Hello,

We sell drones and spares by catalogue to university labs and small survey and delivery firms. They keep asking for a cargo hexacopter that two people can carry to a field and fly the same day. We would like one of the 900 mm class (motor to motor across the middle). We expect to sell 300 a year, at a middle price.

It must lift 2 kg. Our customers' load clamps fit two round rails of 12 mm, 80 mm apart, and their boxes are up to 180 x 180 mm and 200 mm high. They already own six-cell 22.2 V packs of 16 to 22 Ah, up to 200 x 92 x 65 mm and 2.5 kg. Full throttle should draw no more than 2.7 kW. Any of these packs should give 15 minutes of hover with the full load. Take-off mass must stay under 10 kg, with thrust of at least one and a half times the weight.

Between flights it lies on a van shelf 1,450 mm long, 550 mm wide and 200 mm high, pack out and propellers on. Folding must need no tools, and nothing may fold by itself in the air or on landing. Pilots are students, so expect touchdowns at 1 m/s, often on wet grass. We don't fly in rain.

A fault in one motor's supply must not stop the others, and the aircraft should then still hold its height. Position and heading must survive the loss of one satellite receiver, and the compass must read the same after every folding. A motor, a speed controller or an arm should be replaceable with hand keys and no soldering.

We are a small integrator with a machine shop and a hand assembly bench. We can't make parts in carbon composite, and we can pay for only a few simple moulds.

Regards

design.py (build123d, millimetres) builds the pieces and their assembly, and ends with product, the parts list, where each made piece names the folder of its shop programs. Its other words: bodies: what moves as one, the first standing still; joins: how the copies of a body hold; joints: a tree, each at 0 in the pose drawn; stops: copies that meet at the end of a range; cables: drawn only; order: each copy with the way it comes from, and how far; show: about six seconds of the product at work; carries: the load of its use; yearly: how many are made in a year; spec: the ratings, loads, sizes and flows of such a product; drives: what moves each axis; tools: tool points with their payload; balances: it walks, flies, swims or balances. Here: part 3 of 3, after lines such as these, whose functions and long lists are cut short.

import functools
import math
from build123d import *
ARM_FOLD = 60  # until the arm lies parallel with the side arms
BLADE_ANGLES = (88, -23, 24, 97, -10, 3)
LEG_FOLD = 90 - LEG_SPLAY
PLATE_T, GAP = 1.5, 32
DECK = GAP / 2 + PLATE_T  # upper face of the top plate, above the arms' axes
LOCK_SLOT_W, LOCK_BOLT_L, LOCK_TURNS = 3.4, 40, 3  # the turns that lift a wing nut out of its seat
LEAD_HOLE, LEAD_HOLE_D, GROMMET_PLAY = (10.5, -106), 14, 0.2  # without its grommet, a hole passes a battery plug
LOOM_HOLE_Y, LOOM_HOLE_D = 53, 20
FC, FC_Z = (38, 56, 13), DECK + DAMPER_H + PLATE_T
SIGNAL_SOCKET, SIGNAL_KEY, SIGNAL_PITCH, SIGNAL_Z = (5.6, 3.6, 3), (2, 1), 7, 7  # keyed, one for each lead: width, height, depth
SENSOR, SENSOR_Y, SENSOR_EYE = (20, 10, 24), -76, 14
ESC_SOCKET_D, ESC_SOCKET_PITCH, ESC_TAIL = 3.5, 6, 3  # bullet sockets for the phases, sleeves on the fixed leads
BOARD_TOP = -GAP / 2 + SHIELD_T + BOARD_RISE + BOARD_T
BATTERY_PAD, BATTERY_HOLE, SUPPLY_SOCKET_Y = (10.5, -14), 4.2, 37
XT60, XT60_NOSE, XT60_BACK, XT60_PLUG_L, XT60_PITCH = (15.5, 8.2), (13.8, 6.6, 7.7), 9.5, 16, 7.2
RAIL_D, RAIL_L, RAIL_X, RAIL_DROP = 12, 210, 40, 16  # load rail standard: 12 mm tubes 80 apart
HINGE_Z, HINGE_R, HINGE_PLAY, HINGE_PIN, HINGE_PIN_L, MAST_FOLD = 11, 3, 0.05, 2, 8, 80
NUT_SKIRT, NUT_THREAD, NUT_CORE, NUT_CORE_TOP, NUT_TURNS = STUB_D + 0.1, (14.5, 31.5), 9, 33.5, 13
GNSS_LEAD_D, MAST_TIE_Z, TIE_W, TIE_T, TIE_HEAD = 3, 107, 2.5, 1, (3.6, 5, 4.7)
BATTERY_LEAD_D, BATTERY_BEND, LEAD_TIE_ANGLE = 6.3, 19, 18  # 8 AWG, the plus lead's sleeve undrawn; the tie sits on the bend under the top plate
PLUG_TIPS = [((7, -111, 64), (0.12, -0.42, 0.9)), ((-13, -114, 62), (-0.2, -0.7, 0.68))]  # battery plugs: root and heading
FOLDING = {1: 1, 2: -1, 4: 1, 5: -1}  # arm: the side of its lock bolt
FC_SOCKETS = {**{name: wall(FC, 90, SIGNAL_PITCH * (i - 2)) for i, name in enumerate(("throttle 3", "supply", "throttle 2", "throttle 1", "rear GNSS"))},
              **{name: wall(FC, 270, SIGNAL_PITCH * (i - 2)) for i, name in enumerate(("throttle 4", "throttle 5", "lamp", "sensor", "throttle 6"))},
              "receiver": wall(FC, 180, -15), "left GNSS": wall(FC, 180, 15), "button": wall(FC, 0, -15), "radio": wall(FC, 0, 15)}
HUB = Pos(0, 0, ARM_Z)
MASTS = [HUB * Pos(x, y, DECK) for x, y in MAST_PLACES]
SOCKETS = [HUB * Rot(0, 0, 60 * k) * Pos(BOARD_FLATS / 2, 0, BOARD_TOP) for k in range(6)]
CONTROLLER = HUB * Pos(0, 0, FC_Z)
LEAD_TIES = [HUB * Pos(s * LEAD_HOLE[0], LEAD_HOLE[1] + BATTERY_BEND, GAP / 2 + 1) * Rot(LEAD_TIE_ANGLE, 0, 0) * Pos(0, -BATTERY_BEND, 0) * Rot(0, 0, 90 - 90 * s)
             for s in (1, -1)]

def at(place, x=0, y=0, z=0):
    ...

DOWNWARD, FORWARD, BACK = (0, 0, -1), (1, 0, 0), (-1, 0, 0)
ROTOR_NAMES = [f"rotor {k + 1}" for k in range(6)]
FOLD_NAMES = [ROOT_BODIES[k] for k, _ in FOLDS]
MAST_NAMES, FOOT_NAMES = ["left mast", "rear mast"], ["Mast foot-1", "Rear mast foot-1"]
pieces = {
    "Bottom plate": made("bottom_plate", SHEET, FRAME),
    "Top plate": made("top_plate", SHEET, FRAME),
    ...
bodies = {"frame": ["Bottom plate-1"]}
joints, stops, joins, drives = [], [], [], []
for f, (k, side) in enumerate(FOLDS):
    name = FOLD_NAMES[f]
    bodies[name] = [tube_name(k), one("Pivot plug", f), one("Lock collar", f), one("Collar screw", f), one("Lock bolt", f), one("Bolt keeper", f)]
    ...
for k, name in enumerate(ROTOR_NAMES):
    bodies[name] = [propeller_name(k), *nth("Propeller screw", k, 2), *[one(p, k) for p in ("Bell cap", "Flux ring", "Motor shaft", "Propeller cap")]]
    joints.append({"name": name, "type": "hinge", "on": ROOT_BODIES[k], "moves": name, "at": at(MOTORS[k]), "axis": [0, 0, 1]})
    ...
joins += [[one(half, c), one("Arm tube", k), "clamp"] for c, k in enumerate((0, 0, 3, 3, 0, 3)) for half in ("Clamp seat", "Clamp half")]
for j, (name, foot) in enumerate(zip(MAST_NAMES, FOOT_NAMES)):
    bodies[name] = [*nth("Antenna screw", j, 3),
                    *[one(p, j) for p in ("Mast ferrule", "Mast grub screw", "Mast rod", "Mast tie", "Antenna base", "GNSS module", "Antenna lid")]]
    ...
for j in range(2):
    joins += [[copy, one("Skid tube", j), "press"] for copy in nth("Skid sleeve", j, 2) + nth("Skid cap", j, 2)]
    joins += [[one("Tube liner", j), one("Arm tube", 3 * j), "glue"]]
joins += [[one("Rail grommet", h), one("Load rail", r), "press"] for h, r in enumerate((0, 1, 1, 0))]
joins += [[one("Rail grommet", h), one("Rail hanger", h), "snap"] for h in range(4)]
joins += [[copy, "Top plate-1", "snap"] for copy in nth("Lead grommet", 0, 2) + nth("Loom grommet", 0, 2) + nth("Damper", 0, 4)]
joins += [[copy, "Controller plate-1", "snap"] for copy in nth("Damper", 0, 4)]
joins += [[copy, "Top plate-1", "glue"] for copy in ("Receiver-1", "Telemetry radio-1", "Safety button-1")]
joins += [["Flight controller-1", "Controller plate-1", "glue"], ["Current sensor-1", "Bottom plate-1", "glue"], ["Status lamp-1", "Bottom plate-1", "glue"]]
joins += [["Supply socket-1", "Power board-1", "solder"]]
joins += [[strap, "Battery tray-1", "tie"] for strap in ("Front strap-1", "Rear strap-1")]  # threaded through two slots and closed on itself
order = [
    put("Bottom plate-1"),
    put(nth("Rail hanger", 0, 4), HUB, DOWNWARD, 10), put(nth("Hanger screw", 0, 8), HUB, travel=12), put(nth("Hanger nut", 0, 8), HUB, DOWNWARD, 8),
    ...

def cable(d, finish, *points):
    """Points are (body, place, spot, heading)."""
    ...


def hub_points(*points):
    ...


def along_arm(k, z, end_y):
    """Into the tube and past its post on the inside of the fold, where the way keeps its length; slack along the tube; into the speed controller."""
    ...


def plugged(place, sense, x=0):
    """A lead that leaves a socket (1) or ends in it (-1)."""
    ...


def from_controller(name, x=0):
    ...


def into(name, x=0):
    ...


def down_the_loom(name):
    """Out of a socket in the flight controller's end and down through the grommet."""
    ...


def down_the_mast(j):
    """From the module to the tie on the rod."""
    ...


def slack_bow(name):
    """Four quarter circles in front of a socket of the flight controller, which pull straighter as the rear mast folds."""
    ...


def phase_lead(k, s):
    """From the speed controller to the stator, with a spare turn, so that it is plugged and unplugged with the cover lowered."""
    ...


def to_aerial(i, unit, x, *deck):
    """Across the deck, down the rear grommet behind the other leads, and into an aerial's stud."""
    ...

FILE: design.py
# Supply rails
#   VBAT 22.2 V (25.2 V full), 45 A in hover, 120 A at full throttle, 180 A peak: six-cell pack (not fitted) -> AS250 plugs, 250 A, one male and one female
#     -> 8 AWG silicone leads (23 K warmer after 10 s at the peak), plus in a heat-shrink sleeve and through the 200 A current sensor -> power board, laid out for the peak, with silicone over its plus copper up to the fuses
#   VBAT, 20 A each (30 A peak): power board -> 40 A fuse -> keyed XT60 -> the 40 A speed controller's own 14 AWG pair in the arm -> three 16 AWG phase leads -> stator
#   5 V, 1 A of 3 A: 2 A fuse -> converter on the power board -> supply lead, with the pack's divided voltage -> flight controller
#   the pack has no protection of its own, and no main fuse that could stop all six rotors: the flight controller watches its voltage and current, caps the draw at 2.7 kW, and lands when it is low
# Signals, each a lead of several cores that carries its own 5 V and ground, and has a keyed socket to itself
#   flight controller outputs 1 to 6 -> the speed controller's own throttle lead in the arm; no encoders or brakes
#   flight controller <- two GNSS modules, receiver, telemetry radio, current sensor; -> status lamp
#   receiver <- two aerials, telemetry radio <- one, each on a coaxial lead
#   safety button -> flight controller, which blocks all six throttle signals; pulling a battery plug isolates everything
cables = []
for k in range(6):
    side, hand = (1 if k < 3 else -1), (1 if k in (0, 1, 5) else -1)
    for s, finish in ((1, "red rubber"), (-1, "black rubber")):
        z = -0.6 if s == FOLDING.get(k, -1) else -4.2  # the lead that crosses over lies on top
        cables.append(cable(3.2, finish, ("frame", SOCKETS[k], (XT60_PLUG_L, s * XT60_PITCH / 2, XT60[1] / 2), FORWARD), *along_arm(k, z, s * ESC_SOCKET_PITCH)))
    turn = {0: [((17, 48, 10), (1, -0.4, 0)), ((52, 12, 6), (1, -0.8, 0))], 3: [((-17, -48, 10), (-1, 0.4, 0)), ((-52, -12, 6), (-1, 0.8, 0))]}.get(
        k, [((14 * hand, side * (LOOM_HOLE_Y + 1), 9.5), (hand, 0, 0))])
    cables.append(cable(1.6, "white rubber", *down_the_loom(f"throttle {k + 1}"), *hub_points(*turn), *along_arm(k, 3.2, 0)))
    for s, finish in ((-1, "red rubber"), (0, "black rubber"), (1, "yellow rubber")):
        cables.append(cable(2.2, finish, *phase_lead(k, s)))
for s, finish, tie, (root, heading) in zip((1, -1), ("#d8303c rubber", "black rubber"), LEAD_TIES, PLUG_TIPS):
    x = s * LEAD_HOLE[0]
    cables.append(cable(BATTERY_LEAD_D, finish, *hub_points(
        ((x, BATTERY_PAD[1], BOARD_TOP), (0, 0, 1)), ((x, BATTERY_PAD[1] - BATTERY_BEND, BOARD_TOP + BATTERY_BEND), (0, -1, 0)),
        ((x, SENSOR_Y, SENSOR_EYE - GAP / 2), (0, -1, 0)), ((x, LEAD_HOLE[1] + BATTERY_BEND, SENSOR_EYE - GAP / 2), (0, -1, 0))),
        ("frame", tie, (0, 0, 0), (0, 0, 1)), *hub_points(((x, LEAD_HOLE[1], GAP / 2 + 1), (0, 0, 1)), (root, heading))))
cables += [
    cable(2, "red rubber", *down_the_loom("supply"), *hub_points(((-1, LOOM_HOLE_Y - 9, 8.5), (0, -1, -0.4)), ((0, SUPPLY_SOCKET_Y, BOARD_TOP + 9), DOWNWARD))),
    cable(2, "black rubber", *down_the_loom("lamp"), *hub_points(((-2.5, -70, 0), (0, -1, -0.3))), *into("lamp")),
    cable(1.6, "grey rubber", *down_the_loom("sensor"), *hub_points(((3, -54, -3), (0, -0.3, -1))), *into("sensor")),
    *[cable(1.2, finish, *from_controller("receiver", x), *hub_points(((-42 - x, -30, FC_Z + 5), (0, -1, -0.3))), *into("receiver", x))
      for x, finish in ((-1.5, "white rubber"), (0, "red rubber"), (1.5, "black rubber"))],
    cable(1.6, "yellow rubber", *from_controller("button"), *hub_points(((40, -34, FC_Z + 5), (0, -1, -0.3))), *into("button")),
    cable(1.6, "grey rubber", *from_controller("radio"), *hub_points(((36, 28, FC_Z + 7), (0.2, 1, 0)), ((43, 36, FC_Z + 2), (1, 0, -0.7))), *into("radio")),
    cable(GNSS_LEAD_D, "black rubber", *down_the_mast(0), (MAST_NAMES[0], MASTS[0], (24, 12, 44), (1, 0.3, -0.9)),
          *hub_points(((-66, 15, FC_Z + SIGNAL_Z), FORWARD)), *plugged(CONTROLLER * FC_SOCKETS["left GNSS"], -1)),
    cable(GNSS_LEAD_D, "black rubber", *down_the_mast(1), (MAST_NAMES[1], MASTS[1], (14, 0, 36), DOWNWARD),
          *slack_bow("rear GNSS"), *plugged(CONTROLLER * FC_SOCKETS["rear GNSS"], -1)),
    to_aerial(0, "receiver", 0, ((-56, -44, DECK + 4), (0, 1, 0)), ((-50, 40, DECK + 4), (0.3, 1, 0)), ((-12, LOOM_HOLE_Y + 6, DECK + 11), FORWARD)),
    to_aerial(1, "receiver", -3, ((-60, -44, DECK + 4), (0, 1, 0)), ((-53, 40, DECK + 4), (0.3, 1, 0)), ((-12, LOOM_HOLE_Y + 4, DECK + 8), FORWARD)),
    to_aerial(2, "radio", 3, ((50, 46, DECK + 5), (-0.7, 0.7, 0)), ((13, LOOM_HOLE_Y + 4, DECK + 8), BACK)),
]


def spin(turns, parked=False):
    """Neighbours turn in opposite senses; parked, each propeller ends in line with its arm."""
    return {name: (1 if k % 2 else -1) * 360 * turns + parked * ((60 * k - BLADE_ANGLES[k] + 90) % 180 - 90) for k, name in enumerate(ROTOR_NAMES)}


product = {
    "name": "Folding cargo hexacopter, 900 mm",
    "yearly": 300,
    "pieces": pieces,
    "bodies": bodies,
    "joins": joins,
    "joints": joints,
    "stops": stops,
    "drives": drives,
    "balances": True,
    "tools": [{"on": "Load rail-1", "at": at(HUB, z=-DECK - RAIL_DROP), "payload_kg": 2}],
    "cables": cables,
    "order": order,
    "show": [{"move": spin(5), "seconds": 2.5, "steady": True},
             {"move": spin(6, True) | {f"{name} lock": 360 * LOCK_TURNS for name in FOLD_NAMES}, "seconds": 1},
             {"move": {name: LEG_FOLD for name in FOLD_NAMES[4:]}, "seconds": 1},
             {"move": {name: ARM_FOLD for name in FOLD_NAMES[:4]} | {f"{name} lock": 360 * NUT_TURNS for name in MAST_NAMES}, "seconds": 1.3},
             {"move": {name: MAST_FOLD for name in MAST_NAMES}, "seconds": 0.7}],
    "carries": [{"on": ["Battery tray-1"], "newtons": 25}, {"on": ["Load rail-1", "Load rail-2"], "newtons": 20}],
    "spec": {"grams": 3700,
             "volts": 22.2, "watts": 2700,
             "loads": [{"on": "Motor base-2", "newtons": 25, "way": [0, 0, 1]}]},  # a rotor's full thrust
}
